We rent rehabilitation equipment to hospitals and to patients at home. We need a knee continuous passive motion device: a machine that lies on the bed and slowly bends and straightens a patient's leg after knee surgery.

1. Volume: 300 a year.
2. Cost: no more than €1,600 each for parts and labour, with tooling spread over three years.
3. Motion: the patient's knee goes from 10° past straight to 120° of flexion, at every leg size in item 6. The hip bends with it, and the leg must not be dragged along its supports.
4. Pace: one full bend and return in two minutes or less at the fastest setting.
5. Load: legs up to 25 kg.
6. Fit: either leg; thigh 310 to 450 mm, knee to sole 380 to 500 mm. A nurse sets the lengths without tools.
7. Foot: adjustable 20° up, 30° down and 25° to either side. It must stay put when the patient pushes with 150 N at the ball of the foot, and the machine must measure that push.
8. Size: no more than 1,200 mm long at any setting and 400 mm wide, to lie on a 900 mm mattress beside the other leg.
9. Mass: no more than 15 kg, so that one person can carry it.
10. Safety: 230 V mains, with a CEE 7/7 plug; electrical safety to IEC 60601-1. The patient holds a stop control. The leg must stay where it is if the power fails, and a fault in the electronics must not drive the knee past its limits. Bedding and fingers must be kept out of the drive.
11. Duty: up to 8 hours a day, indoors, wiped with disinfectant between patients.
12. Service: our own workshop must be able to change the drive and the leads.

---

**What the leg asks of the machine**

1. A 25 kg leg weighs 245 N. I take all of it at the joint between calf frame and lower tubes, which is harsher than its true spread. Near straight, the links either side of that joint rise at only 7.6° and 19.1°, so the push along the bed is 245 / (tan 7.6° + tan 19.1°) = 511 N. It grows toward full extension and with a longer thigh; I estimate 610 N, to be measured. I rate the drive at 1,000 N to cover the frame's own weight and friction.

**Where the power goes in**

2. One drive in the base pushes a carriage toward the hip, and the leg frame folds upward. Motors at the knee would have to give about 122 N × 0.36 m = 44 N m, some fifty times what a 0.9 N m gearmotor gives. They would also add width and mass beside the patient's knee.

3. The screw is a 12 mm ball screw of 5 mm lead. At 150 rpm it moves 12.5 mm/s. With 0.9 N m and 90% efficiency it pushes 2π × 0.9 × 0.9 / 0.005 = 1,018 N. A plain trapezoidal screw at about 35% would give 396 N, which is too little. A ball screw runs backward under load, so the gearbox is a self-locking worm, which holds the leg without power.

4. The carriage pin stands 63 mm above the screw, so 1,000 N tilts the carriage with 63 N m. Two acetal pads, 71 mm long, take this inside an extruded aluminium track. The reaction is 63 / 0.047 = 1,340 N, about 4.5 MPa on average and twice that at the pads' ends. A rib on each pad sits in a keyway of the carriage, so the pad screws don't carry the moment. The ball nut floats on two shoulder screws, which keeps the tilt off the screw.

**Turning about the patient's hip**

5. A plain two-link frame would turn about a pin near the mattress, and the thigh would slide in its support. So the thigh has two layers. Lower tubes carry the thrust to hip pins 20 mm above the bed. An upper frame carries the thigh, hung between the knee hinges and two links. Its line passes 97 mm above the hip pins, near the real joint. It doesn't follow the hip exactly on short thighs, so the controller corrects the stroke for the thigh setting entered on its screen.

**Lengths that carry thrust, and lengths that don't**

6. Each lower tube takes about 530 N. A hand-tightened M6 knob at 0.5 N m holds only some 125 N by friction, so the thigh locks with a sprung 5 mm pin in holes 15 mm apart over 180 mm. For long thighs the hip heads also draw out of the base by 90 mm, so the knee hardly moves toward the foot end and the track stays short.

7. The calf length carries the foot's push, 75 N a side, so friction knobs hold it, at 125 N. What the lower leg adds in deep flexion has to be worked out. Travel is 210 mm.

8. The ankle clamps between rubber rings. A knob at 2 N m on M8 gives 2 / (0.2 × 0.008) = 1,250 N. With two faces a side, 12.75 mm mean radius and friction of 0.4, both sides hold about 25 N m. The push needs 150 N × 0.13 m = 19.5 N m. A 500 N load cell behind the sole measures it.

**Limits that don't trust the processor**

9. The processor turns back at −10° and 120°. A switch in the near knee hinge cuts extension at −12°, and a 5 mm steel pin in each hinge makes it solid at −14°. Switches and buffers end the carriage's stroke, which is set by the longest thigh; on shorter ones, 120° rests on the processor.

10. Rubber lips narrow the track's slot to 4.6 mm, for a 4 mm post. Ribbon switches under them stop flexion when anything presses on the lips. Beyond 50° of flexion the motor's current limit drops from 2 A to 0.7 A, because the linkage's leverage is then great.

11. The stop button opens a relay directly, and the relay stays off until a new start. With the relay off the motor is shorted, and the worm holds.

**Materials and processes at 300 a year**

12. The leg frame is stainless 304, polished, because it is wiped daily: 18 × 1.8 mm calf tubes, 16 × 1.8 mm thigh tubes and solid 12 mm rods. Straight tubes are sawn and drilled, flat pieces laser-cut. The base is S235 tube, bar and 1.5 mm folded sheet, welded and powder coated.

13. The cost aim decides the housing cover. It is vacuum-formed ABS, trimmed on a router, because an injection tool of that size can't be paid off by 900 covers. This asks for draft, rounded edges and one wall thickness.

14. Injection tools go to the knee halves, buckles, buckle levers and controller case. Most are used two to six times a machine, and the left and right pieces are alike. Elbows, sensor cup and amplifier box are sintered nylon without tools. Leg shells and heel cup are cut from sheet and bent hot.

15. Bought: gearmotor, screw and nut, 608 bearings, medical 24 V 50 W supply, load cell, potentiometer, switches, touch screen, knobs, plungers and polymer bushes, which run dry.

**Leads across moving joints**

16. The mains cord passes a gland to a terminal with fuses in live and neutral, a two-pole switch and the supply. The leg lead runs through a base tube to a socket near the hip, then coils across the knee and ankle. From the socket on, it is one harness with the knee sensor. The supply and motor plugs differ, so they can't be swapped.

**Assembly**

- Weld and coat the base; fit the hip heads, their stop screws and the feet.
- Build screw, carriage, bearing blocks, track and motor as one unit; lower it into the base and screw it down from below.
- Fit supply, board and wiring, then the cover.
- Weld the calf frame; add knee hinges, thigh frame, lower tubes and links; pin it to the carriage and hip heads.
- Hang the shells, slide in the foot unit, connect the leads.
- Set the knee switch by turning its cup, lift the cover to trim the current limit at 50°, and run under load.

**Service**

- With the cover and leg frame off, the drive lifts out whole.
- The leg harness unplugs at the hip end. With a new one, the knee switch and the current limit are set again.

**Check against the brief**

- Volume: met; no process needs more than 300 a year.
- Cost: not costed; parts, labour and a 900th of the tooling must be totalled against €1,600 before release. The formed cover, the single motor, the shared left and right pieces and the small number of tools serve it.
- Knee −10° to 120°: met for most sizes, missed for the tallest. With a long thigh and a calf drawn out 145 mm or more, or by my estimate 120 mm with the toes fully down, the foot unit comes down on the track early. I estimate 102° with everything longest, and 82° with the toes fully down as well. The ribbon switches end the stroke safely. A taller frame would cure it, but would lift every patient's leg. I ask the buyer which is preferred: that, or a smaller bend for long thighs with more than 340 + 120 = 460 mm from knee to sole.
- Hip bends along: to be tested. Leg not dragged: missed on short thighs, which slide a little; to be tested on the others. For short thighs the thigh shell must be free to travel along its tubes; how far, and whether it still clears the calf shell, has to be worked out.
- Pace: met; 586 mm at 12.5 mm/s is 47 s each way, 94 s in all.
- 25 kg leg: the push, 1,018 N for an estimated 610 N, is to be measured. The two 608 bearings that take the screw's thrust miss the rated 1,000 N: as thrust, small ones take a quarter of their 1.37 kN static rating, 685 N a pair. Angular contact bearings must replace them. The leg frame's strength and fatigue must be worked out. The base holds on an estimate, to be tested on a mattress. On short thigh settings the leg hangs beyond the hip feet in deep flexion. I take the shortest, with the hinge at 120°, past the 107° of its stroke, and the whole weight at the calf shell. Feet under the sleeves would leave that weight 182 mm out, and I estimate that 18 kg, or 177 N, would lift the motor end. So a bar on each sleeve carries its foot 48 mm further toward the hip. The machine then holds 177 N × 0.182 m + 118 N × 0.048 m = 38 N m against the leg's 245 N × 0.134 m = 33 N m, without ballast.
- Thigh 310 to 450 mm: estimated 280 to 500 mm, to be tested on legs.
- Knee to sole: met, 340 to 550 mm.
- Either leg, no tools: met.
- Foot angles: met, 25° up, 40° down, 30° each way.
- Foot push: measuring range met; clamps to be tested. The rotation clamp has little in hand: 150 N × 0.102 m = 15 N m of tilt against 1,250 N × 0.013 m = 16 N m. Its washer and hub must be made wider.
- Size: met at rest, 990 mm, or 1,066 mm with the hip heads out, and in width, 351 mm over the ankle knobs. Not shown for a short thigh, fully bent: I estimate 1,160 mm to the raised knee, only 40 mm inside the limit, so its reach has to be worked out, leads included.
- Mass: estimated 12.2 to 13.7 kg, to be weighed.
- Stop control, holding without power, covered drive: met by layout, to be tested. The worm is the only brake; its maker must confirm it against the 0.8 N m that 1,000 N sends back through the screw.
- Knee limits in a fault: in extension, missed by 2° at the switch and 4° at the pins; I ask the buyer whether that may stand, or both must move to −10°. Missed in flexion on all but the longest thighs, where only the watchdog, the lower current limit and the stop button back up the processor. Flexion must be cut just past 120° at the patient's knee without the processor, at every thigh setting. One fixed switch in the hinge can't do that, as the shortest thigh reaches 120° with the hinge at 107°; the cut-off must shift with the thigh setting. The model that follows still lacks this cut-off, the travelling thigh shell, the angular contact bearings, the wider rotation clamp and a cure for the tallest legs, and it can't be released without the first four, nor before the buyer answers on the last and on the limits in extension.
- 230 V and CEE 7/7 plug: met. IEC 60601-1: to be tested.
- 8 hours a day: to be tested. At 610 N the motor gives 0.54 of its 0.9 N m, before friction; its heat has to be worked out.
- Wiping: not shown. Some disinfectants crack ABS or attack acetal, so the buyer must name them; these plastics, the webbing, the instep pad and the track's slot are to be tested.
- Workshop service: met.

design.py (build123d, millimetres) builds the pieces and their assembly, and ends with product, the parts list, where each made piece names the folder of its shop programs. Its other words: bodies: what moves as one, the first standing still; joins: how the copies of a body hold; joints: a tree, each at 0 in the pose drawn; after: joints that move first; holds_by: the pair that keeps a setting, or hand, or load; stops: copies that meet at the end of a range; loops: pins that close a linkage; couples: gears, screws, belts and cables; springs: their two ends; cables: drawn only; order: each copy with the way it comes from, and how far; show: about six seconds of the product at work; beside: lies by the product; bends: pressed aside as the other moves; yearly: how many are made in a year; spec: the ratings, loads, sizes and flows of such a product; drives: what moves each axis; tools: tool points with their payload; unit: two parts of one bought reducer or screw. Part 1 of 4:

FILE: design.py
"""Knee continuous passive motion machine: a ball screw in the base folds a telescopic leg frame."""

import functools
import math

from build123d import *


# ---------------------------------------------------------------- linkage
SIDES = (-1, 1)  # near, far
FRAME_Y = 128  # half the distance between the side tubes
KNEE = (722, 136)  # x, z of the knee axis
HIP = (962, 20)  # x, z of the hip pivot
CALF_SLOPE, THIGH_SLOPE, LOWER_SLOPE, YOKE_SLOPE, SOLE_LEAN = 12.5, 4.5, 6.5, 20, 20
LUG_PIN = (-98, -20)  # from the knee, along and above the calf tube
ANKLE = (-292, 6)  # likewise
YOKE_JOINT, YOKE_LEG, YOKE_REACH = -214, 244, 28  # where it meets the calf tube; to its cross tube; on to the carriage pin
LINK_TOP = 173  # from the knee to the link's top pin
STRUT = (-160, 38)  # the lug pin from the link's low pin, along and above the lower tube

# ---------------------------------------------------------------- base
SHEET, SHEET_R, FLOOR_Z = 1.5, 1.5, 6
DECK = FLOOR_Z + SHEET
BASE_D, BASE_WALL, BASE_Z, BASE_Y = 25, 1.5, 20, 87
RIM_Y, RIM_R, RIM_END = 150, 90, 228
TRAY_END, TRAY_WALL_H, WIRE_HOLE = 226, 26, 14
CROSS_X, CROSS_L, CROSS_TOP, CROSS_KNEE, CROSS_END = 835.5, 81, 46.5, 105, 121
SLEEVE_FROM, SLEEVE_TO = 795, 946
SLEEVE_MIDDLE = (SLEEVE_FROM + SLEEVE_TO) / 2
HEAD_D, HEAD_FROM, HEAD_TO, HEAD_SLOT, HEAD_CROTCH = 21.6, -156, 13, 12.4, -11  # along the sleeve, from the hip pin
HEAD_ROUND, HEAD_LEAD, HIP_PIN, HIP_BUSH, HIP_FOOT_X = 5, 1, 5, 7, 980
HIP_BAR, PIN_WAY = (926, 990, 12, 20), 8  # from, to, width, height; and the hole through which the hip pin goes in
HEAD_TRAVEL, STEP = 90, 15  # for long thighs the heads draw out of the sleeves, by the same steps as the thigh's rods
OVERRUN = 1.2  # a head or a rod slides that far past its last hole
HEAD_STOP_X, HEAD_GROOVE = 932, (7, 2.8)  # a screw in the inner side of each sleeve runs in a blind groove of the head, and ends its travel
TICK, RING_W, RING_OUT, TICK_OUT = 0.3, 0.5, 3, 12  # the heads are drawn out until they show as many rings as the rods show ticks; the last two: from the tube's mouth
BUTTON_SPLAY = 35  # a snap button under each sleeve, turned outward by that angle for the finger, holds its head
BUTTON_D, BUTTON_L, BUTTON_LEAD = 8, 4.8, (3, 2)  # the last: width and height of the cone that draws it in once it is pressed flush
BUTTON_BODY, BUTTON_STEM, BUTTON_HOLE = (9.9, 5.5), (5, 7), (10, 16)  # diameter, length
SPRING_D, SPRING_WIRE, SPRING_FREE = 8, 0.7, 13
PRESS = 0.03  # a dowel's hole is reamed that much under its size
PANEL_X, PANEL_Y, PANEL_W, PANEL_H, PANEL_WING, PANEL_WING_Z = 30, 50, 58, 68, 9.5, (33.5, 67)  # mains panel
GLAND_Y, ROCKER_Y, PANEL_Z = 35, 61, 46
SOCKET_Y, SOCKET_Z = -120, 20
LID_HOLE, LID_HOLE_Y = 10.2, 92  # for the leg lead's M8 panel socket

# ---------------------------------------------------------------- track and drive
TRACK_FROM, TRACK_TO, TRACK_HALF, TRACK_TOP, TRACK_WALL, TRACK_FLANGE, TRACK_SLOT, TRACK_LINE = 160, 872, 38, 44, 2.5, 3, 16, 23
STRIP_T, STRIP_IN, STRIP_TIP, STRIP_SCREW_Y = 2.5, 3.5, 1.5, 27  # each strip reaches over the slot as a ledge, that thick at its tip
WIRE_Y, WIRE_GROOVE, WIRE_WAY = 33, (3, 1.5), (8, 9)  # the hip-end switch's leads rise through a countersunk hole in the flange, and run back in a groove under the strip
TRACK_MIDDLE = (TRACK_FROM + TRACK_TO) / 2
STRIP_SCREWS = [TRACK_MIDDLE + 108 * k for k in range(-3, 4)]
LIP_T, LIP_GAP, LIP_TOP, LIP_BACK, LIP_FOOT, LIP_PLAY = 1, 2.3, 50, 11.5, 14.3, 0.3
RIBBON, RIBBON_Y = (700, 6, 2), 7  # a ribbon switch lies on each ledge, under the lip: whatever comes down on the track presses it first, and ends flexion
SCREW_Z, SCREW_D, SCREW_LEAD = 26, 12, 5
BLOCK_L, BLOCK_W, BLOCK_H, BLOCK_NECK, BLOCK_BORE, BLOCK_SCREW_Y = 17, 70, 32, 14, 19.5, 23
BLOCK_STEP, BLOCK_SHOULDER = 30, 40  # heights under the switch and under the track's flange
TRACK_SCREW_Y, TRACK_SCREW_TAP, TRACK_SCREW_SEAT = 11, 8, 7.4  # two cap screws fix each block in the track; their heads find holes of that size in the base
BASE_PLAY = 2  # either way along the welded base, in the cross member's slots
STAY_Y, STAY_Z, STAY_TAP = 30, 18, 11  # two standoffs hold the motor's bracket in line with the block
BEARING = (8, 22, 7)  # ISO 15 size 608
SCREW_FROM, SCREW_TO = 180, 844  # between the bearing blocks
RETAINER_T, RETAINER_D, RETAINER_EAR, RETAINER_SCREWS = 3, 27, 9, ((-16, 7), (16, -7))
SWITCH_Y, SWITCH_BACK, SWITCH_PITCH, BUFFER, BUFFER_AT = 25, 5.5, 9.5, (10, 3), (30, -2)  # the buffers face the ends of the slide pads
CARRIAGE_FROM, CARRIAGE_TO, CARRIAGE_W, CARRIAGE_H = -42, 14, 60, 28  # along the track, from the carriage pin
NUT_D, NUT_L, NUT_FLANGE, NUT_T, NUT_FLAT, NUT_PCD = 24, 30, 40, 10, 30, 32
NUT_SEAT, SCREW_WAY, LEAD_IN = (NUT_D + 1, NUT_L + 0.5), 13, 0.5
NUT_BAND, NUT_RELIEF = 6, 0.5  # the nut's flange rocks on a level band, so that the carriage's tilt doesn't reach the screw
NUT_HOLE, NUT_SHOULDER, NUT_FLOAT = 4.8, (4, 12), 0.2  # and floats on two shoulder screws, with that end play
NUT_TAP, PAD_TAP, SHOE_TAP, BLOCK_TAP, SWITCH_TAP = 11, 10, 12, 10, 6  # depths of the tapped holes
PAD_FROM, PAD_T, PAD_EDGE, PAD_SINK, PAD_SCREWS = -57, 5, 0.8, 10, (-20, 4)
PAD_PLAY = (0.6, 0.4)  # across the track and in its height, more than an extrusion to EN 12020-2 strays
KEYWAY_W, KEYWAY_Y, RIB_PLAY = 12, 26, 0.05  # each pad's rib fills a keyway and seats on its floor
POST_T, POST_W, POST_TAB, SHOE_T = 4, 26, 14, 3
POST_R, POST_HUB = 10, (14, 12)  # its eye, and the hub that carries the two bushes
SHOE_FROM, SHOE_TO, SHOE_HALF = -15, 15, 15.4
SHOE_SCREWS = [(x, y) for x in (-6, 9) for y in (-9.5, 9.5)]
MOTOR_FACE, MOTOR_BOX, MOTOR_RISE = 73, 36, 20
MOTOR_HOLES = [(y, z) for y in (-17, 17) for z in (-6, 25)]  # from the shaft
BRACKET_X, BRACKET_T, BRACKET_H, BRACKET_W, BRACKET_LEG, BRACKET_SCREW, CLINCH_HOLE = 76, 2, 60, 72, 34, (98, 20), 5.4
COUPLING_X, COUPLING_D, COUPLING_HUB, COUPLING_JAW = 99, 20, 10, 10
SUPPLY_AT, SUPPLY_HOLES = (163, 87), [(x, y) for x in (-37, 37) for y in (-31, 31)]  # its maker lets a screw enter 2 deep, and no more
TERMINAL_AT, VENT_X, VENT_Y = (78, 82), (53, 62, 71, 80), 52
MAIN_AT, MAIN_SIZE, BOARD_T, BOARD_EDGE, STANDOFF_L = (160, -88), (96, 84), 1.6, 4, 8
MAIN_PLUGS = {"supply": (-40, 26), "motor": (-40, 4), "encoder": (-41, -22), "foot limit": (-6, 35), "far ribbon": (8, 35), "near ribbon": (22, 35), "hip limit": (41, 26), "controller": (41, -22), "leg": (41, 2)}

# ---------------------------------------------------------------- housing cover
COVER_Z, COVER_TOP, COVER_WALL, COVER_DRAFT, COVER_ROUND = BASE_Z + BASE_D / 2 + 0.3, 103, 2.5, 9, 7
COVER_FOOT, COVER_HIP, COVER_HALF, COVER_CORNER, COVER_HIP_CORNER = 11, 225, 152, 92, 22
COVER_FRONT = ((121, COVER_TOP), (170, 66))  # y, z of the side chamfers
COVER_BACK = ((96, 120), (-10, 60))  # x, z of the chamfer at the foot end
DISH_X, DISH = 455, ((311, 111), (280, 81), (220, 62))  # radius and height of the scoop under the yoke
NOTCH, NOTCH_Z, SLOT_FROM, SLOT_W = (215, 86, 60, 12), 54, 187, 8  # middle, length, width, corner
GRIP, GRIP_Z = (54, 20, 126, 8), 80
LEDGE_X, LEDGE_Y, LEDGE_TOP = (196, 234), (42, 134), 60
WELL_X, WELL_Y, WELL_Z, WELL_R = 101, 119, 90, 6.5
WINDOW_Y, WINDOW_TOP = (23, 77), 60  # for the mains panel
ARCH_HALF, ARCH_TOP, WELL_HOLE = TRACK_HALF + 1, NOTCH_Z - COVER_WALL - 0.5, 5  # the track passes under the hip wall

# ---------------------------------------------------------------- leg frame
CALF_D, THIGH_D, TUBE_WALL, SLIDER_D, SLIDER_WALL, ROD_D = 18, 16, 1.8, 14, 2.5, 12
CALF_FROM, CALF_TO, CALF_KNOB = -273, -24, -260
SLIDER_FROM, SLIDER_TO, CALF_TRAVEL = -274, -26, 210
CALF_STOP, STOP_SCREW, STOP_GROOVE = -246, (3, 4), (3.2, 1.5)  # a set screw runs in a blind groove of the slider and ends its travel
THIGH_FROM, THIGH_TO = 18, 183
LOWER_FROM, LOWER_TO, THIGH_KNOB = -112, 84, 46
ROD_TIP, ROD_BEND, ROD_PAST, ROD_FLAT, THIGH_TRAVEL = -68, 26, 7, 4.5, (-75, 105)
ROD_BEVEL = 3.5  # under the tip, which points at the calf tube when the shortest thigh is fully bent
PLUNGER_D, PLUNGER_PITCH, PLUNGER_L, PLUNGER_PIN, PLUNGER_TRAVEL = 10, 1, 9, 5, 5  # the thigh knob is an index plunger: thread M10 x 1, its length, the pin and its travel
INDEX_HOLE, INDEX_SINK = (5.2, 4.8), 6.2  # its pin springs into one of the rod's countersunk holes
YOKE_WALL, YOKE_BEND, YOKE_SHORT = 2, 36, 4
BOSS_D, BOSS_H, BOSS_THREAD, SPIGOT_D, SPIGOT_L, SPIGOT_PLAY = 12, 6, 6, 9, 1.6, 0.2
PLUNGER_BOSS_D, THREAD_WAY, BEAD = 14, 0.5, 1.5  # a tube's hole is that much wider than its boss's thread; the leg of a weld
PLATE_T, STRUT_T, BUSH_D, BUSH_FLANGE, PIVOT_D, YOKE_SHOULDER = 3, 4, 10, 1, 8, 20
LUG_R, STRUT_R, STRUT_FOOT = 10, 8, 26
YOKE_LUG_Y, YOKE_LUG_R = POST_HUB[1] / 2 + BUSH_FLANGE + 0.1, 9
LINK_R, LINK_RISE, LINK_FLOAT = 12, 16, 0.25  # the last: end play either side of its bushes
KNEE_D, KNEE_W, TONGUE_D, TONGUE_W, KNEE_PLAY, KNEE_PIN = 44, 30, 28, 12, 0.3, 10
KNEE_PIN_D, KNEE_PIN_L, KNEE_PIN_BORE, EDGE_BREAK = KNEE_PIN - 0.06, KNEE_W - 5, 6.1, 0.4
KNEE_DRAWN, KNEE_STOP = THIGH_SLOPE - CALF_SLOPE, -14  # the knee's angle as it stands, and where the hinges go solid at every thigh length
KNEE_STOP_PIN, KNEE_STOP_R, KNEE_STOP_AT, SHOULDER_R = (5, 28), 17, 124, 21  # a pin across the fork, at that angle from the thigh, meets the tongue's shoulder
KEY_AT, POT_MIDDLE = 35, 50  # the key screws lean that far toward the foot; the knee's angle at the middle of the potentiometer's travel
POT_TURN, POT_TAB = POT_MIDDLE - KNEE_DRAWN + THIGH_SLOPE - KEY_AT, 7.8  # so turned in its cup, it then has its shaft's flat opposite its tags
LOBE_HUB, LOBE_R, LOBE_NOSE, LOBE_AT, LOBE_Z = 5.5, 10, 1.5, KEY_AT + 68, (0.7, 3.7)  # a lobe on the near knee pin opens the knee switch at -12 degrees
KNEE_SWITCH, KNEE_SWITCH_AT, KNEE_SWITCH_PITCH = (12.8, 6.5, 5.8), (3.5, -12, 0.3), 6.5
KNEE_SWITCH_HOLE, PEG_PLAY = 2, 0.25  # the switch is glued over two sintered pegs, whose play takes up the scatter of their pitch
SOCKET_END, SOCKET_PIN, SOCKET_WALL, GLUE = 46, 35, 2, 0.1
KNEE_WALL, KNEE_RIB, CORED = 3, 2.2, 0.4  # the pin's bore is cored that much under its size
POCKET_CORNER, POCKET_ROOT = 1.3, 1  # radii in the tongue's pockets: between their walls, and round their floors
DRAFT, PIN_DRAFT, SCREW_CORE, SMALL_CORE = 1, 0.55, 2.4, 1.7  # of all mouldings; the cores for 2.9 and 2.2 mm screws
COVER_T, COVER_SCREW_R, CUP_L, CUP_PANEL, CUP_WALL, KEY_Y = 2, 15, 24, 11, 2.5, 3
CUP_TRIM, CUP_PILLAR = 12, (9, 13)  # the cup turns that far either way on its screws to set the switch, whose own scatter is 9 degrees
CUP_LEAD_Z, CUP_LEAD_AT, GRIP_HOLE = 16.5, 40, 6  # the holes for the leads' grips
HOOK_L, HOOK_W, HOOK_T, HOOK_CATCH, HOOK_BARB = 8, 6, 1.2, 6, 0.5  # the sensor lid's four hooks
ELBOW_FROM, BOW_X, ELBOW_TOP, ELBOW_LOW, BOW_TOP = 163, 191, 9, -13, 4
BOW_DROP, BOW_DEPTH, BOW_FLAT, BOW_BEND, BOW_TAP = 30, 60, 80, 18, 10

# ---------------------------------------------------------------- shells, straps and buckles
SHELL_T, SHELL_RIM, SHELL_CORNER, STRAP_T, STRAP_W, STRAP_OUT, STRAP_DROOP = 3, 6, 6, 1.5, 25, 17.5, 3
CALF_SHELL = dict(start=-202, end=-52, depth=38, flat=16, radius=68, wrap=68, scoop=(-8, -8))  # scoop: how far each end shifts from the rim to the bottom
THIGH_SHELL = dict(start=48, end=177, depth=46, flat=18, radius=85, wrap=62, scoop=(33, 0))
CALF_STRAPS, THIGH_STRAP, RIVET_PITCH = (-186, -84), 110, 13
CHEEK_T, CHEEK_GAP, CLIP_WALL, SADDLE_T, CLIP_ARC, LEVER_PIN, LEVER_PIN_L = 4.2, STRAP_W + 1, 2.8, 2.5, (45, 270), 3, 35
CAM_R, CAM_BACK, CAM_BITE, CAM_RISE, CAM_TOOTH, CAM_TEETH = 4.4, 3.1, 0.6, 0.3, 0.5, range(-45, 46, 15)  # each tooth stands that much higher than the one before
SADDLE_GROOVE, SADDLE_GROOVES = 0.4, range(-21, 22, 7)  # depth, and angles from the top

# ---------------------------------------------------------------- foot unit: u along the shin, w up the sole, from the ankle
EYE_R, EYE_T, EYE_TAB, STOP_R, STOP_PIN, ANKLE_RANGE = 15, 4, 8, 9.5, 4, (-47.5, 17.5)
DISC_D, DISC_RIM, DISC_L, DISC_SPIGOT, DISC_SPIGOT_L = 36, 2.5, 9, 12, 3.5
WASHER_D, WASHER_T, LINING_BORE = 26, 1, 21  # rubber: a washer in the foot's clamp, and a ring on either face of each ankle eye
THRUST_T, KNOB_WASHER = 3, (8.4, 16, 1.6)  # the thrust plate under each knob is keyed by the stop pin, so that a slip can't undo the knob
STIRRUP_U, STIRRUP_T, STIRRUP_W, STIRRUP_BEND, TONGUE_TOP, TONGUE_HALF = -106, 4, 34, 32, 51, 22
TURN_W, TURN_RANGE = 15, 30
CELL_U, CELL_T, CELL_W, CELL_FROM, CELL_TO, CELL_Y = -82, 22, 26, -10, 114, 7
CELL_LOW, CELL_HIGH, CELL_ROWS, CELL_SINK = -3, 98, 18, 11.4  # the mount's screws; the middle of the back plate's two rows, their pitch and countersink
CELL_SCREWS = [(CELL_HIGH + a * CELL_ROWS / 2, s * CELL_Y) for a in SIDES for s in SIDES]
MOUNT_T, MOUNT_TOP, MOUNT_HALF, MOUNT_CORNER, HUB_D, TURN_PIN_DEPTH = 7, 30, 15, 2, 28, 13
BACK_U, BACK_T, BACK_HALF, BACK_FROM, BACK_TO, SPINE_HALF = -57, 4, 59, 18, 200, 45
SOLE_T, SOLE_HALF, HEEL_W, TOE_W, SOLE_CORNER = 5, 55, -60, 235, 50
SOLE_SCREWS = [(w, y) for w in (45, 185) for y in (-23, 23)]
CUP_TOP, CUP_BACK, CUP_TIP = 25, 56, 145  # heel cup: its height in u; where the sides begin to fall and where they end, from the heel
TOE_STRAP = dict(w=143, u=-40, lean=0, width=38, reach=52)
INSTEP_STRAP = dict(w=40, u=-20, lean=28, width=30, reach=44)
WING_SLOT, WING_BAR, WING_LOOP, ARCH_R = 4, 4, 2.5, 28
CUSHION_W, CUSHION_T, CUSHION_WRAP = 44, 5, 60  # the pad under the instep strap
AMP_W, AMP_SIZE, AMP_WALL, AMP_SCREW_Y, AMP_BOARD = 140, (36, 60, 22), 2, 25, (30, 38)
AMP_SCREWS = [(AMP_W, s * AMP_SCREW_Y) for s in SIDES]
AMP_PLUGS, AMP_LEAD_Y, AMP_LEAD_Z = {"lead": (-4, 13.5), "cell": (4, -13.5)}, 19, 15

# ---------------------------------------------------------------- hand controller
PAD_AT, CASE, CASE_CORNER, CASE_WALL, CASE_SPLIT, CASE_BEVEL, CASE_FEET = (156, -233), (152, 94, 30), 12, 2.5, 12, 6, 3
CASE_DRAFT, CASE_LIP, CASE_FOOT, CASE_FOOT_AT = 2, (1.1, 1.5), (28, 24, 9), (59, 32)
CASE_COVE, BOSS_ROOT = CASE_WALL / 2, CASE_WALL / 4  # radii inside the top: along its bevel, and at the roots of its bosses
SCREEN, SCREEN_X, PANEL_SIZE = (97, 56), 5, (106, 67, 4)
CASE_SCREWS, CASE_SEAT, SOUND_SLOTS = [(x, y) for x in (-63, 63) for y in (-32, 32)], 9.5, range(44, 65, 5)
DISPLAY_SIZE, DISPLAY_Z, STOP_Y, LEAD_Y, LEAD_Z, STOP_HOLE, LEAD_HOLE = (84, 56), 10.5, 16, -8, 18.5, 7.2, 8
DISPLAY_PLUGS = {"lead": (-32.5, -8), "stop": (-32.5, 13), "screen": (32.5, 0)}  # side entry, facing the board's ends


def sin(degrees):
    return math.sin(math.radians(degrees))


def cos(degrees):
    return math.cos(math.radians(degrees))


def slope(degrees):
    """Turns +x upward by that angle."""
    return Rot(0, -degrees, 0)


def facing(point, way, x=None):
    """A place whose z points that way."""
    return Location(Plane(origin=point, z_dir=way, x_dir=x))


def spot(place, x=0, y=0, z=0):
    return (place * Pos(x, y, z)).position


def upright(side, inner, thickness):
    """Stands a flat piece on edge, with its inner face at that distance from the middle."""
    return Pos(0, inner + thickness if side > 0 else -inner, 0) * Rot(90, 0, 0)


def outward(side, x, y, z):
    return facing((x, side * y, z), (0, side, 0), (1, 0, 0))


CALF = Pos(KNEE[0], 0, KNEE[1]) * slope(-CALF_SLOPE)
THIGH = Pos(KNEE[0], 0, KNEE[1]) * slope(-THIGH_SLOPE)
KEYED = CALF * slope(-KEY_AT)
YOKE = CALF * Pos(YOKE_JOINT, 0, 0) * slope(CALF_SLOPE + YOKE_SLOPE) * Pos(-YOKE_LEG, 0, 0)
LOWER = CALF * Pos(LUG_PIN[0], 0, LUG_PIN[1]) * slope(CALF_SLOPE - LOWER_SLOPE) * Pos(-STRUT[0], 0, -STRUT[1])
FOOT = CALF * Pos(ANKLE[0], 0, ANKLE[1]) * slope(CALF_SLOPE - SOLE_LEAN)
SOLE = FOOT * facing((0, 0, 0), (1, 0, 0), (0, 0, 1))  # x is w, z is u
PIN = spot(YOKE, -YOKE_REACH)
CARRIAGE = Pos(PIN.X, 0, SCREW_Z)
LINK_SPAN = spot(THIGH, LINK_TOP) - spot(LOWER)
LINK = Pos(spot(LOWER)) * slope(math.degrees(math.atan2(LINK_SPAN.Z, LINK_SPAN.X)))
ROD_EYE = spot(LOWER.inverse(), HIP[0], 0, HIP[1])
STIRRUP_HALF = FRAME_Y - EYE_T / 2 - WASHER_T - DISC_L
FOOTWARD, HIPWARD, NEAR, FAR, DOWN, UP = (-1, 0, 0), (1, 0, 0), (0, -1, 0), (0, 1, 0), (0, 0, -1), (0, 0, 1)
LOW = (Align.CENTER, Align.CENTER, Align.MIN)
HIGH = (Align.CENTER, Align.CENTER, Align.MAX)


# ================================================================ shared features
def folded(thickness, right, left=None):
    """Section of a bent sheet whose underside starts at the origin. A run is (straight, angle up, inside radius); left mirrors right unless given."""
    under, over = [], []
    for hand, runs in ((1, right), (-1, right if left is None else left)):
        at, heading = Vector(0, 0), 0
        for straight, angle, radius in runs:
            ahead, up = Vector(hand * cos(heading), sin(heading)), Vector(-hand * sin(heading), cos(heading))
            if straight:
                under.append(Edge.make_line(at, at + ahead * straight))
                over.append(Edge.make_line(at + up * thickness, at + up * thickness + ahead * straight))
                at += ahead * straight
            if angle:
                lift = radius + thickness if angle > 0 else -radius
                centre, ups = at + up * lift, [Vector(-hand * sin(heading + angle * k / 2), cos(heading + angle * k / 2)) for k in range(3)]
                under.append(Edge.make_three_point_arc(*[centre - u * lift for u in ups]))
                over.append(Edge.make_three_point_arc(*[centre - u * (lift - thickness) for u in ups]))
                at, heading = centre - ups[2] * lift, heading + angle
        over.append(Edge.make_line(at, at + Vector(-hand * sin(heading), cos(heading)) * thickness))
    return Face(Wire(under + over))


def bent_strip(width, fold):
    """A strip of that width along x, bent as the fold says."""
    with BuildPart() as strip:
        extrude(Plane.YZ * folded(*fold), amount=width / 2, both=True)
    return strip.part


def hammock(shell, tube):
    """Angle and length of a strap's straight run from under a shell to the top of its buckle's saddle."""
    radius = shell["radius"] + SHELL_T
    across, rise, radii = FRAME_Y - shell["flat"], shell["depth"] - radius, radius + STRAP_T + tube / 2 + SADDLE_T
    length = math.sqrt(across**2 + rise**2 - radii**2)
    return math.degrees(math.atan2(rise, across) + math.atan2(radii, length)), length


def shell_fold(shell):
    return SHELL_T, [(shell["flat"], shell["wrap"], shell["radius"]), (SHELL_RIM, 0, 0)]


def shell_strap_fold(shell, tube, tail):
    angle, length = hammock(shell, tube)
    return STRAP_T, [(shell["flat"], angle, shell["radius"] + SHELL_T), (length, -angle, tube / 2 + SADDLE_T), (STRAP_OUT, -90, STRAP_DROOP), (tail, 180, STRAP_T), (9, 0, 0)]


def foot_strap_fold(strap):
    """An arch over the foot; each end passes through its wing and is turned back on itself."""
    return STRAP_T, [(ARCH_FLAT, 90, ARCH_R), (strap["reach"] - ARCH_R - STRAP_T - WING_SLOT / 2 - 1, -180, WING_LOOP), (14, 0, 0)]


ARCH_FLAT = BACK_HALF + BACK_T / 2 - WING_LOOP - ARCH_R - STRAP_T
CROSS_SLANT = (CROSS_END - CROSS_KNEE) / cos(45)
LID_TANGENT = SHEET_R * math.tan(math.radians(22.5))
CORNER = SHEET + SHEET_R
FOLDS = {
    "tray": (SHEET, [(TRAY_END - CORNER, 90, SHEET_R), (TRAY_WALL_H - CORNER, 0, 0)], []),
    "panel": (SHEET, [(PANEL_W / 2 - CORNER, 90, SHEET_R), (PANEL_WING - CORNER, 0, 0)]),
    "cross_member": (SHEET, [(CROSS_L / 2 - CORNER, 90, SHEET_R), (CROSS_TOP - FLOOR_Z - CORNER, 0, 0)]),
    "cross_lid": (SHEET, [(CROSS_KNEE - TRACK_HALF - 0.5 - LID_TANGENT, -45, SHEET_R), (CROSS_SLANT - LID_TANGENT - 0.2, 0, 0)], []),
    "motor_bracket": (BRACKET_T, [(BRACKET_H / 2 - 2 * BRACKET_T, 90, BRACKET_T), (BRACKET_LEG - 2 * BRACKET_T, 0, 0)]),
    "stirrup": (STIRRUP_T, [(STIRRUP_HALF - STIRRUP_BEND - STIRRUP_T, 90, STIRRUP_BEND), (STIRRUP_W / 2 - STIRRUP_U - STIRRUP_BEND - STIRRUP_T, 0, 0)]),
    "back_plate": (BACK_T, [(BACK_HALF - BACK_T, 90, BACK_T), (55, 0, 0)]),
    "heel_cup": (SHELL_T, [(SOLE_HALF - SOLE_CORNER, 90, SOLE_CORNER - SHELL_T), (CUP_TIP - SOLE_CORNER, 0, 0)]),
    "calf_shell": shell_fold(CALF_SHELL),
    "thigh_shell": shell_fold(THIGH_SHELL),
    "calf_strap": shell_strap_fold(CALF_SHELL, CALF_D, 60),
    "thigh_strap": shell_strap_fold(THIGH_SHELL, THIGH_D, 38),
    "toe_strap": foot_strap_fold(TOE_STRAP),
    "instep_strap": foot_strap_fold(INSTEP_STRAP),
    "instep_pad": (CUSHION_T, [(ARCH_FLAT, CUSHION_WRAP, ARCH_R - CUSHION_T), (2, 0, 0)]),
}


def sawn_tube(diameter, wall, start, end, holes=()):
    """A tube along x. A hole through one wall is (x, way it looks, diameter)."""
    with BuildPart() as tube:
        with BuildSketch(Plane.YZ.offset(start)):
            Circle(diameter / 2)
            Circle(diameter / 2 - wall, mode=Mode.SUBTRACT)
        extrude(amount=end - start)
        for x, way, size in holes:
            with Locations(facing((x, 0, 0), way)):
                Cylinder(size / 2, diameter, align=LOW, mode=Mode.SUBTRACT)
    return tube.part


def bent_bar(points, radius, diameter, wall=0):
    with BuildPart() as bar:
        with BuildLine() as path:
            FilletPolyline(*points, radius=radius)
        with BuildSketch(Plane(origin=points[0], z_dir=Vector(points[1]) - Vector(points[0]))):
            Circle(diameter / 2)
            if wall:
                Circle(diameter / 2 - wall, mode=Mode.SUBTRACT)
        sweep(path=path.wire())
    return bar.part


def turned(*outline):
    """A round piece about z, from points (radius, z)."""
    with BuildPart() as piece:
        with BuildSketch(Plane.XZ):
            Polygon(*outline, align=None)
        revolve(axis=Axis.Z)
    return piece.part


def ring(bore, outside, height):
    return turned((bore / 2, 0), (outside / 2, 0), (outside / 2, height), (bore / 2, height))


def corner_holes(size):
    return [(x * (size[0] / 2 - BOARD_EDGE), y * (size[1] / 2 - BOARD_EDGE)) for x in SIDES for y in SIDES]


def moved(points, by):
    return [(x + by[0], y + by[1]) for x, y in points]


# ================================================================ base frame
RIM_PATH = [(RIM_END, -RIM_Y, 0), (BASE_D / 2, -RIM_Y, 0), (BASE_D / 2, RIM_Y, 0), (RIM_END, RIM_Y, 0)]
BLOCK_SCREWS = [(x, s * BLOCK_SCREW_Y) for x in (SCREW_FROM - BLOCK_L / 2, SCREW_TO + BLOCK_L / 2) for s in SIDES]
TRACK_SCREWS = [(x, math.copysign(TRACK_SCREW_Y, y)) for x, y in BLOCK_SCREWS]
BRACKET_SCREWS = [(BRACKET_SCREW[0], s * BRACKET_SCREW[1]) for s in SIDES]
PILLARS = [(WELL_X, s * WELL_Y) for s in SIDES]
EARTH_AT = (60, 100)
HEAD_STEPS = range(0, HEAD_TRAVEL + 1, STEP)
BUTTON_AT = SLEEVE_MIDDLE - HEAD_TRAVEL / 2 - HIP[0]
SLEEVE_HOLES = [(out - HEAD_TRAVEL / 2, (0, sin(BUTTON_SPLAY), -cos(BUTTON_SPLAY)), BUTTON_D + 0.2) for out in HEAD_STEPS] + [(s * (HEAD_STOP_X - SLEEVE_MIDDLE), NEAR, BOSS_THREAD + THREAD_WAY) for s in SIDES]
HEAD_GROOVE_ENDS = (HEAD_STOP_X - HIP[0] - HEAD_TRAVEL - OVERRUN + (HEAD_GROOVE[0] - BOSS_THREAD) / 2, HEAD_STOP_X - HIP[0] + 1)  # the centres of its round ends
HEAD_RINGS = [SLEEVE_TO + RING_OUT - HIP[0] - out for out in HEAD_STEPS[1:]]
TERMINAL_SCREWS = moved([(-12, 0), (12, 0)], TERMINAL_AT)


def make_rim_tube():
    return bent_bar(RIM_PATH, RIM_R, BASE_D, BASE_WALL)


def make_base_tube():
    return sawn_tube(BASE_D, BASE_WALL, TRAY_END, CROSS_X - CROSS_L / 2)


def make_sleeve():
    """About its middle. Both ends are drilled alike, so that it serves on either side."""
    return sawn_tube(BASE_D, BASE_WALL, SLEEVE_FROM - SLEEVE_MIDDLE, SLEEVE_TO - SLEEVE_MIDDLE, SLEEVE_HOLES)


def make_hip_bar():
    """Welded to a sleeve's outer side; it carries the hip foot past the hip pin, so that a heavy leg can't lift the motor end."""
    start, end, width, height = HIP_BAR
    with BuildPart() as bar:
        Box(end - start, width, height, align=LOW)
        fillet(bar.edges().filter_by(Axis.Y).group_by(Axis.Z)[-1].sort_by(Axis.X)[-1], 8)
        with Locations(facing((HIP[0] - (start + end) / 2, 0, BASE_D / 2), FAR)):
            Cylinder(PIN_WAY / 2, 2 * width, mode=Mode.SUBTRACT)
    return bar.part


def make_tray():
    """Floor of the housing; its y runs along the machine."""
    relief, gap, wall_end = TRAY_END - CORNER - 2, TRACK_HALF + 0.5, RIM_Y - BASE_D / 2 - 0.3
    holes = {TRACK_SCREW_SEAT: TRACK_SCREWS[:2], 5.5: BLOCK_SCREWS[:2], 4.5: BRACKET_SCREWS + PILLARS + [EARTH_AT], 4.2: moved(corner_holes(MAIN_SIZE), MAIN_AT), 3.4: moved(SUPPLY_HOLES, SUPPLY_AT) + TERMINAL_SCREWS}
    with BuildPart() as tray:
        add(bent_strip(2 * RIM_Y + 10, FOLDS["tray"]))
        with BuildSketch() as plan:
            half = [(gap, relief), (gap, TRAY_END), (wall_end, TRAY_END), (wall_end, relief), (RIM_Y + 2, relief), (RIM_Y + 2, BASE_D / 2 - 2)]
            Polygon(*[(-x, y) for x, y in half[::-1]], *half, align=None)
            fillet(plan.vertices().group_by(Axis.Y)[0], RIM_R + 2)
            for size, places in holes.items():
                with Locations([(-y, x) for x, y in places]):
                    Circle(size / 2, mode=Mode.SUBTRACT)
            with Locations([(s * VENT_Y, x) for s in SIDES for x in VENT_X]):  # vents under the motor and the terminals
                SlotOverall(24, 3, mode=Mode.SUBTRACT)
        extrude(amount=TRAY_WALL_H, mode=Mode.INTERSECT)
        with BuildSketch(Plane.XZ.offset(-TRAY_END)):
            with Locations([(s * BASE_Y, BASE_Z - FLOOR_Z) for s in SIDES]):
                Circle(WIRE_HOLE / 2)
            with Locations((-SOCKET_Y, SOCKET_Z - FLOOR_Z)):
                Circle(12.2 / 2)  # M12 round socket
        extrude(amount=SHEET, mode=Mode.SUBTRACT)
    return tray.part


def make_panel():
    """Carries the cord's gland and the mains switch; its wings keep fingers out from behind the cover. Its x is the height."""
    with BuildPart() as panel:
        with Locations((sum(PANEL_WING_Z) / 2, 0, 0)):
            add(bent_strip(PANEL_WING_Z[1] - PANEL_WING_Z[0], FOLDS["panel"]))
        with Locations((DECK + PANEL_H / 2, 0, 0)):
            Box(PANEL_H, PANEL_W - 2 * CORNER - 4, SHEET, align=LOW)
        with BuildSketch():
            with Locations((PANEL_Z, GLAND_Y - PANEL_Y)):
                Circle(12.2 / 2)
            with Locations((PANEL_Z, ROCKER_Y - PANEL_Y)):
                Circle(20.2 / 2)
        extrude(amount=SHEET, mode=Mode.SUBTRACT)
    return panel.part


def make_cross_member():
    top, gap = CROSS_TOP - FLOOR_Z, TRACK_HALF + 0.5
    with BuildPart() as cross:
        add(bent_strip(2 * CROSS_END, FOLDS["cross_member"]))
        with BuildSketch(Plane.XZ) as end:
            half = [(CROSS_END, 0), (CROSS_END, top - CROSS_END + CROSS_KNEE), (CROSS_KNEE, top)]
            Polygon(*half, *[(-x, z) for x, z in half[::-1]], align=None)
            fillet(end.vertices().group_by(Axis.Y)[-1], 2 * SHEET_R)
            with Locations([(s * FRAME_Y, BASE_Z - FLOOR_Z) for s in SIDES]):
                Circle(BASE_D / 2, mode=Mode.SUBTRACT)  # saddles for the sleeves
        extrude(amount=CROSS_L, both=True, mode=Mode.INTERSECT)
        with Locations((0, -CROSS_L / 2, 0)):
            Box(2 * gap, 2 * (CORNER + 2), top, align=LOW, mode=Mode.SUBTRACT)  # the track passes here
        with BuildSketch(Plane.XZ.offset(CROSS_L / 2)):
            with Locations([(s * BASE_Y, BASE_Z - FLOOR_Z) for s in SIDES]):
                Circle(WIRE_HOLE / 2)
        extrude(amount=-SHEET, mode=Mode.SUBTRACT)
        with BuildSketch():
            for size, places in ((5.5, BLOCK_SCREWS[2:]), (TRACK_SCREW_SEAT, TRACK_SCREWS[2:])):
                with Locations([(-y, x - CROSS_X) for x, y in places]):
                    SlotCenterToCenter(2 * BASE_PLAY, size, rotation=90)
        extrude(amount=SHEET, mode=Mode.SUBTRACT)
    return cross.part


def make_cross_lid():
    with BuildPart() as lid:
        add(bent_strip(CROSS_L, FOLDS["cross_lid"]))
        with Locations((0, LID_HOLE_Y - TRACK_HALF - 0.5, 0)):
            Cylinder(LID_HOLE / 2, SHEET, align=LOW, mode=Mode.SUBTRACT)
    return lid.part


def button_floor(radius):
    """How far above the head's axis the point of the button's hole has that radius."""
    return BUTTON_HOLE[1] - HEAD_D / 2 + (BUTTON_HOLE[0] / 2 - radius) / math.tan(math.radians(59))


BUTTON_SEAT = math.sqrt((BASE_D / 2 - BASE_WALL) ** 2 - (BUTTON_BODY[0] / 2) ** 2)  # below the axis, where its shoulder meets the sleeve's bore
SPRING_L = button_floor(SPRING_D / 2) + BUTTON_SEAT - BUTTON_BODY[1]
BUTTON_TRAVEL = button_floor(BUTTON_STEM[0] / 2) + BUTTON_SEAT - BUTTON_BODY[1] - BUTTON_STEM[1]


def make_snap_button():
    """z = 0 is its shoulder; the stem guides the spring and bottoms in the head."""
    pin, (body, back), stem = BUTTON_D / 2, (BUTTON_BODY[0] / 2, -BUTTON_BODY[1]), BUTTON_STEM[0] / 2
    end = back - BUTTON_STEM[1]
    return turned((0, end), (stem, end), (stem, back), (body, back), (body, 0), (pin, 0), (pin, BUTTON_L - BUTTON_LEAD[1]), (pin - BUTTON_LEAD[0], BUTTON_L), (0, BUTTON_L))


def make_button_spring():
    return ring(SPRING_D - 2 * SPRING_WIRE, SPRING_D, SPRING_L)


def button_way(side):
    """Into the button's hole, in the head's own axes."""
    return cos(BUTTON_SPLAY), side * sin(BUTTON_SPLAY), 0


def hip_head(side):
    """A fork for the hip rod, along z from its pin; x is up."""
    bore = BUTTON_HOLE[0] / 2
    drilled = turned((0, -HEAD_D), (bore, -HEAD_D), (bore, button_floor(bore)), (0, button_floor(0)))
    scale_ring = ring(HEAD_D - 2 * TICK, HEAD_D + 1, RING_W)
    with BuildPart() as head:
        with Locations((0, 0, HEAD_FROM)):
            Cylinder(HEAD_D / 2, HEAD_TO - HEAD_FROM, align=LOW)
        ends = head.edges().filter_by(GeomType.CIRCLE).sort_by(Axis.Z)
        fillet(ends[-1], HEAD_ROUND)
        chamfer(head.edges().filter_by(GeomType.CIRCLE).sort_by(Axis.Z)[0], HEAD_LEAD)
        with Locations((0, 0, HEAD_CROTCH)):
            Box(HEAD_D, HEAD_SLOT, HEAD_TO - HEAD_CROTCH, align=LOW, mode=Mode.SUBTRACT)
        with Locations(Rot(90, 0, 0)):
            Cylinder((HIP_PIN - PRESS) / 2, HEAD_D, mode=Mode.SUBTRACT)
        with Locations(facing((0, 0, BUTTON_AT), button_way(side))):
            add(drilled, mode=Mode.SUBTRACT)
        with BuildSketch(Plane((0, side * HEAD_D / 2, sum(HEAD_GROOVE_ENDS) / 2), UP, (0, side, 0))):
            SlotCenterToCenter(HEAD_GROOVE_ENDS[1] - HEAD_GROOVE_ENDS[0], HEAD_GROOVE[0])
        extrude(amount=-HEAD_GROOVE[1], mode=Mode.SUBTRACT)
        with Locations([(0, 0, z - RING_W / 2) for z in HEAD_RINGS]):
            add(scale_ring, mode=Mode.SUBTRACT)
    return head.part


def make_near_hip_head():
    return hip_head(-1)


def make_far_hip_head():
    return hip_head(1)


# ================================================================ track and drive
TRACK_WIRE = (SCREW_TO + BLOCK_L + WIRE_WAY[0] / 2, (WIRE_WAY[0] - WIRE_GROOVE[0]) / 2 - WIRE_Y)  # x, y of the way out for the limit switch's leads


def track_section():
    inner, roof = TRACK_HALF - TRACK_WALL, TRACK_TOP - TRACK_FLANGE
    half = [(TRACK_HALF, DECK), (TRACK_HALF, TRACK_LINE - 1), (TRACK_HALF - 0.7, TRACK_LINE), (TRACK_HALF, TRACK_LINE + 1), (TRACK_HALF, TRACK_TOP), (TRACK_SLOT, TRACK_TOP), (TRACK_SLOT, roof), (inner, roof), (inner, DECK + TRACK_WALL)]
    with BuildSketch() as section:
        Polygon(*half, *[(-y, z) for y, z in half[::-1]], align=None)
        fillet([v for v in section.vertices() if abs(v.Y - TRACK_LINE) > 2], 0.6)
    return section.face()


def make_track():
    with BuildPart() as track:
        extrude(Plane.YZ.offset(TRACK_FROM) * track_section(), amount=TRACK_TO - TRACK_FROM, dir=(1, 0, 0))
        with Locations([(x, s * STRIP_SCREW_Y, TRACK_TOP) for x in STRIP_SCREWS for s in SIDES]):
            Cylinder(3 / 2, TRACK_FLANGE, align=HIGH, mode=Mode.SUBTRACT)  # M3
        for size, places in ((5.5, BLOCK_SCREWS), (4.3, TRACK_SCREWS)):
            with Locations([(x, y, DECK) for x, y in places]):
                Cylinder(size / 2, TRACK_WALL, align=LOW, mode=Mode.SUBTRACT)
        with Locations((*TRACK_WIRE, TRACK_TOP)):
            CounterSinkHole(WIRE_WAY[0] / 2, WIRE_WAY[1] / 2, TRACK_FLANGE + 1, counter_sink_angle=90)
    return track.part


def strip_section():
    """A flat strip with a ledge for the ribbon switch, a hook for the lip's foot and a groove for the leads."""
    root, hook, mouth, throat = TRACK_SLOT + 0.5, STRIP_T + LIP_T, LIP_BACK + LIP_PLAY, LIP_FOOT + LIP_PLAY
    with BuildSketch() as section:
        Polygon((STRIP_IN, STRIP_T - STRIP_TIP), (TRACK_SLOT, 0.5), (root, 0), (TRACK_HALF, 0), (TRACK_HALF, STRIP_T), (STRIP_IN, STRIP_T), align=None)
        fillet(section.vertices().group_by(Axis.Y)[-1].sort_by(Axis.X)[-1], 2)
        Polygon((root, STRIP_T), (throat + 0.7, hook + 1), (mouth, hook + 1), (mouth, hook), (throat, hook), (throat, STRIP_T), align=None)
        with Locations((WIRE_Y, 0)):
            Rectangle(*WIRE_GROOVE, align=(Align.CENTER, Align.MIN), mode=Mode.SUBTRACT)
    return section.face()


def make_track_strip():
    with BuildPart() as strip:
        extrude(Plane.YZ * strip_section(), amount=TRACK_TO - TRACK_MIDDLE, both=True)
        with Locations([(x - TRACK_MIDDLE, STRIP_SCREW_Y, STRIP_T) for x in STRIP_SCREWS]):
            CounterSinkHole(3.4 / 2, 6.8 / 2, counter_sink_angle=90)
    return strip.part


def lip_section():
    """A hood over the ribbon switch, with a rib that bears on the ribbon's middle."""
    rise, foot, wall = LIP_TOP - TRACK_TOP, STRIP_T + LIP_T, RIBBON_Y + RIBBON[1] / 2 + LIP_PLAY
    roof, rib = rise - LIP_T, STRIP_T + RIBBON[2]
    with BuildSketch() as section:
        Polygon((wall, STRIP_T), (LIP_FOOT, STRIP_T), (LIP_FOOT, foot), (LIP_BACK, foot), (LIP_BACK, rise), (LIP_GAP, rise), (LIP_GAP, roof), (wall, roof), align=None)
        fillet(section.vertices().group_by(Axis.Y)[-1].sort_by(Axis.X)[-1], 1.2)
        Polygon((RIBBON_Y - 1, roof), (RIBBON_Y - 0.5, rib), (RIBBON_Y + 0.5, rib), (RIBBON_Y + 1, roof), align=None)
    return section.face()


def make_slot_lip():
    with BuildPart() as lip:
        extrude(Plane.YZ * lip_section(), amount=TRACK_TO - TRACK_MIDDLE, both=True)
    return lip.part


BLOCK_LOW = DECK + TRACK_WALL - SCREW_Z
PAD_DROP = (DECK + TRACK_WALL + TRACK_TOP - TRACK_FLANGE) / 2 - SCREW_Z
PAD_H = TRACK_TOP - TRACK_FLANGE - DECK - TRACK_WALL - PAD_PLAY[1]
PAD_OUT = TRACK_HALF - TRACK_WALL - PAD_PLAY[0] / 2 - KEYWAY_Y  # from the keyway's floor to the pad's running face
NUT_SPOT_D, NUT_SPOT = NUT_SHOULDER[0] + 0.1, NUT_SHOULDER[1] - NUT_T - NUT_FLOAT  # the shoulder screws' seats, and their depth
SWITCH_SCREWS = [(-SWITCH_BACK, SWITCH_Y + s * SWITCH_PITCH / 2) for s in SIDES]


def make_bearing_block():
    """About the screw's axis; its face toward the carriage lies on x = 0."""
    step, top = BLOCK_STEP - SCREW_Z, BLOCK_LOW + BLOCK_H
    with BuildPart() as block:
        with BuildSketch(Plane.YZ):
            far, near = ([(s * BLOCK_W / 2, BLOCK_LOW), (s * BLOCK_W / 2, z), (s * BLOCK_NECK, z), (s * BLOCK_NECK, top)] for s, z in ((1, step), (-1, BLOCK_SHOULDER - SCREW_Z)))
            Polygon(*far, *near[::-1], align=None)
        extrude(amount=-BLOCK_L)
        with Locations(facing((0, 0, 0), (1, 0, 0))):
            CounterBoreHole(BLOCK_BORE / 2, BEARING[1] / 2, 2 * BEARING[2])
        chamfer(block.edges().group_by(Axis.X)[-1].filter_by(GeomType.CIRCLE), LEAD_IN)
        with Locations([facing((0, y, z), (1, 0, 0)) for y, z in RETAINER_SCREWS]):
            Hole(3.4 / 2)
        with Locations([facing((-BLOCK_L / 2, s * BLOCK_SCREW_Y, BLOCK_LOW), (0, 0, -1)) for s in SIDES]):
            Cylinder(5 / 2, BLOCK_TAP, align=HIGH, mode=Mode.SUBTRACT)  # M5
        with Locations([(-BLOCK_L / 2, s * TRACK_SCREW_Y, BLOCK_LOW) for s in SIDES]):
            Cylinder(4 / 2, TRACK_SCREW_TAP, align=LOW, mode=Mode.SUBTRACT)  # M4
        with Locations([facing((-BLOCK_L, s * STAY_Y, STAY_Z - SCREW_Z), FOOTWARD) for s in SIDES]):
            Cylinder(4 / 2, STAY_TAP, align=HIGH, mode=Mode.SUBTRACT)  # M4
        with Locations([(x, y, step) for x, y in SWITCH_SCREWS]):
            Cylinder(2 / 2, SWITCH_TAP, align=HIGH, mode=Mode.SUBTRACT)  # M2
    return block.part


def make_bearing_retainer():
    with BuildPart() as plate:
        with BuildSketch():
            Circle(RETAINER_D / 2)
            SlotCenterPoint((0, 0), RETAINER_SCREWS[0], RETAINER_EAR)
            Circle(BLOCK_BORE / 2, mode=Mode.SUBTRACT)
            with Locations(RETAINER_SCREWS):
                Circle(3 / 2, mode=Mode.SUBTRACT)  # M3
        extrude(amount=RETAINER_T)
    return plate.part


def make_carriage():
    """About the screw's axis, under the carriage pin."""
    with BuildPart() as block:
        with BuildSketch(Plane.YZ.offset(CARRIAGE_FROM)):
            Rectangle(CARRIAGE_W, CARRIAGE_H)
        extrude(amount=CARRIAGE_TO - CARRIAGE_FROM)
        with Locations(facing((CARRIAGE_FROM, 0, 0), (-1, 0, 0))):
            CounterBoreHole(SCREW_WAY / 2, NUT_SEAT[0] / 2, NUT_SEAT[1])
        chamfer(block.edges().group_by(Axis.X)[0].filter_by(GeomType.CIRCLE), LEAD_IN)
        with BuildSketch(Plane.YZ.offset(CARRIAGE_FROM)):
            Rectangle(CARRIAGE_W, CARRIAGE_H)
            Rectangle(CARRIAGE_W, NUT_BAND, mode=Mode.SUBTRACT)
        extrude(amount=NUT_RELIEF, mode=Mode.SUBTRACT)
        with Locations([facing((CARRIAGE_FROM, s * NUT_PCD / 2, 0), (-1, 0, 0)) for s in SIDES]):
            CounterBoreHole(3 / 2, NUT_SPOT_D / 2, NUT_SPOT, depth=NUT_TAP)  # M3
        with Locations([outward(s, (CARRIAGE_FROM + CARRIAGE_TO) / 2, KEYWAY_Y, PAD_DROP) for s in SIDES]):
            Box(CARRIAGE_TO - CARRIAGE_FROM, KEYWAY_W, CARRIAGE_W / 2 - KEYWAY_Y, align=LOW, mode=Mode.SUBTRACT)
        with Locations([outward(s, x, KEYWAY_Y, PAD_DROP) for s in SIDES for x in PAD_SCREWS]):
            Cylinder(4 / 2, PAD_TAP, align=HIGH, mode=Mode.SUBTRACT)
        with Locations([(x, y, CARRIAGE_H / 2) for x, y in SHOE_SCREWS]):
            Cylinder(4 / 2, SHOE_TAP, align=HIGH, mode=Mode.SUBTRACT)
    return block.part


def make_slide_pad():
    """Runs greased between the track's floor and its flange. Its rib takes the carriage's tilting moment; z = 0 is the rib's back."""
    with BuildPart() as pad:
        with BuildSketch(Plane.YZ.offset(PAD_FROM)) as section:
            with Locations((0, PAD_OUT)):
                Rectangle(PAD_H, PAD_T, align=(Align.CENTER, Align.MAX))
            chamfer(section.vertices().group_by(Axis.Y)[-1], PAD_EDGE)
            Rectangle(KEYWAY_W - RIB_PLAY, PAD_OUT, align=(Align.CENTER, Align.MIN))
        extrude(amount=CARRIAGE_TO - PAD_FROM)
        with Locations([(x, 0, PAD_OUT) for x in PAD_SCREWS]):
            CounterSinkHole(4.5 / 2, PAD_SINK / 2, counter_sink_angle=90)
    return pad.part


SHOE_Z = SCREW_Z + CARRIAGE_H / 2


def make_post_shoe():
    with BuildPart() as shoe:
        with BuildSketch():
            with Locations(((SHOE_FROM + SHOE_TO) / 2, 0)):
                RectangleRounded(SHOE_TO - SHOE_FROM, 2 * SHOE_HALF, 2)
            Rectangle(POST_TAB + 0.2, POST_T + 0.2, mode=Mode.SUBTRACT)
        extrude(amount=SHOE_T)
        with Locations([(x, y, SHOE_T) for x, y in SHOE_SCREWS]):
            CounterSinkHole(4.5 / 2, 9 / 2, counter_sink_angle=90)
    return shoe.part


def make_post():
    """About the carriage pin."""
    foot = SHOE_Z + SHOE_T - PIN.Z
    with BuildPart() as post:
        with BuildSketch():
            Circle(POST_R)
            Polygon((-POST_R, 0), (-POST_W / 2, foot), (POST_W / 2, foot), (POST_R, 0), align=None)
            with Locations((0, foot)):
                Rectangle(POST_TAB, 2 * (SHOE_T - 0.5))
            Circle((POST_HUB[0] + SPIGOT_PLAY) / 2, mode=Mode.SUBTRACT)
        extrude(amount=POST_T)
    return post.part


def make_post_hub():
    """Welded through the post's eye, then reamed for its bushes."""
    with BuildPart() as hub:
        Cylinder(POST_HUB[0] / 2, POST_HUB[1])
        Hole(BUSH_D / 2)
    return hub.part


BRACKET_Z = DECK + BRACKET_H / 2

def make_motor_bracket():
    """Its z runs along the screw, its y upward."""
    shaft = SCREW_Z - BRACKET_Z
    with BuildPart() as bracket:
        add(bent_strip(BRACKET_W, FOLDS["motor_bracket"]))
        with BuildSketch():
            with Locations((0, shaft)):
                Circle(7)
            with Locations([(y, shaft + z) for y, z in MOTOR_HOLES]):
                Circle(4)
            with Locations([(s * STAY_Y, STAY_Z - BRACKET_Z) for s in SIDES]):
                Circle(4.5 / 2)
        extrude(amount=BRACKET_T, mode=Mode.SUBTRACT)
        with Locations([facing((y, -BRACKET_H / 2, x - BRACKET_X), (0, -1, 0)) for x, y in BRACKET_SCREWS]):
            Cylinder(CLINCH_HOLE / 2, BRACKET_T, align=HIGH, mode=Mode.SUBTRACT)
        with Locations(facing((0, BRACKET_H / 2, WELL_X - BRACKET_X), (0, 1, 0))):
            Cylinder(4.5 / 2, BRACKET_T, align=HIGH, mode=Mode.SUBTRACT)
    return bracket.part


# ================================================================ housing cover
@functools.cache
def cover_body(inset):
    """The cover as a solid, that far inside its outer skin."""
    hollows = [((NOTCH[0], 0), NOTCH[1:], NOTCH_Z, 8), ((GRIP[0], 0), GRIP[1:], GRIP_Z, 20)] + [((WELL_X, y), None, WELL_Z, 12) for y in (-WELL_Y, 0, WELL_Y)]
    with BuildPart() as body:
        with BuildSketch(Plane.XY.offset(COVER_Z)) as plan:
            Polygon((COVER_FOOT, -COVER_HALF), (COVER_HIP, -COVER_HALF), (COVER_HIP, COVER_HALF), (COVER_FOOT, COVER_HALF), align=None)
            fillet(plan.vertices().group_by(Axis.X)[0], COVER_CORNER)
            fillet(plan.vertices().group_by(Axis.X)[-1], COVER_HIP_CORNER)
            offset(amount=-inset)
        extrude(amount=COVER_TOP - COVER_Z + 2, taper=COVER_DRAFT)
        with BuildSketch(Plane.YZ):
            half = [(COVER_FRONT[1][0], 0), COVER_FRONT[1], COVER_FRONT[0]]
            Polygon(*half, *[(-y, z) for y, z in half[::-1]], align=None)
            offset(amount=-inset)
        extrude(amount=COVER_HIP + 20, mode=Mode.INTERSECT)
        with BuildSketch(Plane.XZ):
            Polygon((COVER_BACK[1][0], 0), (COVER_HIP + 20, 0), (COVER_HIP + 20, COVER_BACK[0][1]), *COVER_BACK, align=None)
            offset(amount=-inset)
        extrude(amount=2 * COVER_HALF, both=True, mode=Mode.INTERSECT)
        with BuildSketch(Plane.XZ.shift_origin((DISH_X, 0, 0))):
            with BuildLine():
                ThreePointArc(*DISH)
                Polyline(DISH[2], (DISH[2][0], 130), (DISH[0][0], 130), DISH[0])
            make_face()
            offset(amount=inset, kind=Kind.INTERSECTION)
        revolve(axis=Axis((DISH_X, 0, 0), (0, 0, 1)), mode=Mode.SUBTRACT)
        fillet([e for e in body.edges() if min((e @ 0).Z, (e @ 1).Z) > COVER_Z + 1], COVER_ROUND - inset)
        for middle, size, floor, draft in hollows:  # the notch for the post, the finger grip and the screw wells
            grow = inset * (1 - sin(draft)) / cos(draft)
            with BuildSketch(Plane.XY.offset(floor - inset)):
                with Locations(middle):
                    RectangleRounded(size[0] + 2 * grow, size[1] + 2 * grow, size[2] + grow) if size else Circle(WELL_R + grow)
            extrude(amount=COVER_TOP + 7 - floor, taper=-draft, mode=Mode.SUBTRACT)
            fillet([e for e in body.edges(Select.NEW) if max((e @ 0).Z, (e @ 1).Z) > floor + 0.1 or min((e @ 0).X, (e @ 1).X) > COVER_HIP - 10], 4 - inset)
    with BuildPart() as ledge:
        with BuildSketch(Plane.XY.offset(COVER_Z)):
            with Locations((sum(LEDGE_X) / 2, sum(LEDGE_Y) / 2)):
                RectangleRounded(LEDGE_X[1] - LEDGE_X[0] - 2 * inset, LEDGE_Y[1] - LEDGE_Y[0] - 2 * inset, 10 - inset)
        extrude(amount=LEDGE_TOP - COVER_Z - inset, taper=5)
        fillet(ledge.edges().group_by(Axis.Z)[-1], 4 - inset)
        mirror(about=Plane.XZ)
    return body.part + ledge.part


def make_cover():
    with BuildPart() as cover:
        add(cover_body(0))
        add(cover_body(COVER_WALL), mode=Mode.SUBTRACT)
        with BuildSketch(Plane.XY.offset(COVER_Z)):
            with Locations((COVER_HIP, 0)):
                RectangleRounded(70, 2 * ARCH_HALF, 5)
        extrude(amount=ARCH_TOP - COVER_Z, mode=Mode.SUBTRACT)
        with BuildSketch(Plane.XY.offset(COVER_Z)):
            with Locations((SLOT_FROM + 25, 0)):
                SlotOverall(50, SLOT_W)
        extrude(amount=NOTCH_Z + 1 - COVER_Z, mode=Mode.SUBTRACT)
        with BuildSketch(Plane.XY.offset(COVER_Z)):
            with Locations((COVER_FOOT, sum(WINDOW_Y) / 2)):
                RectangleRounded(40, WINDOW_Y[1] - WINDOW_Y[0], 5)
        extrude(amount=WINDOW_TOP - COVER_Z, mode=Mode.SUBTRACT)
        with Locations([(WELL_X, y, WELL_Z) for y in (-WELL_Y, 0, WELL_Y)]):
            Cylinder(WELL_HOLE / 2, 4 * COVER_WALL, mode=Mode.SUBTRACT)
    return cover.part


# ================================================================ leg frame
CALF_HOLES = [(CALF_KNOB, UP, BOSS_THREAD + THREAD_WAY), (-SOCKET_PIN, DOWN, 3)] + [(x, UP, 3) for x in CALF_STRAPS]
THIGH_HOLES = [(LINK_TOP, FAR, BOSS_THREAD + THREAD_WAY)] + [(x, way, 3) for x in (SOCKET_PIN, THIGH_STRAP, LINK_TOP) for way in (UP, DOWN)]
LOWER_HOLES = [(0, FAR, BOSS_THREAD + THREAD_WAY), (THIGH_KNOB, FAR, PLUNGER_D + THREAD_WAY)]
YOKE_PATH = [(YOKE_LEG - YOKE_SHORT, -FRAME_Y, 0), (0, -FRAME_Y, 0), (0, FRAME_Y, 0), (YOKE_LEG - YOKE_SHORT, FRAME_Y, 0)]
ROD_PATH = [(ROD_TIP, 0, 0), (ROD_EYE.X, 0, 0), (ROD_EYE.X, 0, ROD_EYE.Z - ROD_PAST)]
ROD_HOLES = [THIGH_KNOB - out for out in range(THIGH_TRAVEL[0], THIGH_TRAVEL[1] + 1, STEP)]
ROD_GROOVE = (ROD_HOLES[-1] - PLUNGER_D / 2 - OVERRUN, ROD_HOLES[0] + PLUNGER_D / 2 + OVERRUN)  # the plunger's nose meets its ends
ROD_TICKS = [LOWER_TO + TICK_OUT - (THIGH_TRAVEL[1] - HEAD_TRAVEL) - out for out in HEAD_STEPS[1:]]
GROOVE_OVER = (STOP_GROOVE[0] - STOP_SCREW[0]) / 2
SLIDER_GROOVE = (CALF_STOP + SLIDER_FROM - CALF_FROM - 1, CALF_STOP + CALF_TRAVEL - GROOVE_OVER)  # the centres of its round ends
BOW_HALF = [(0, FRAME_Y, BOW_TOP), (0, FRAME_Y, -BOW_DROP), (0, BOW_FLAT, -BOW_DEPTH)]
BOW_PATH = [(x, -y, z) for x, y, z in BOW_HALF] + BOW_HALF[::-1]
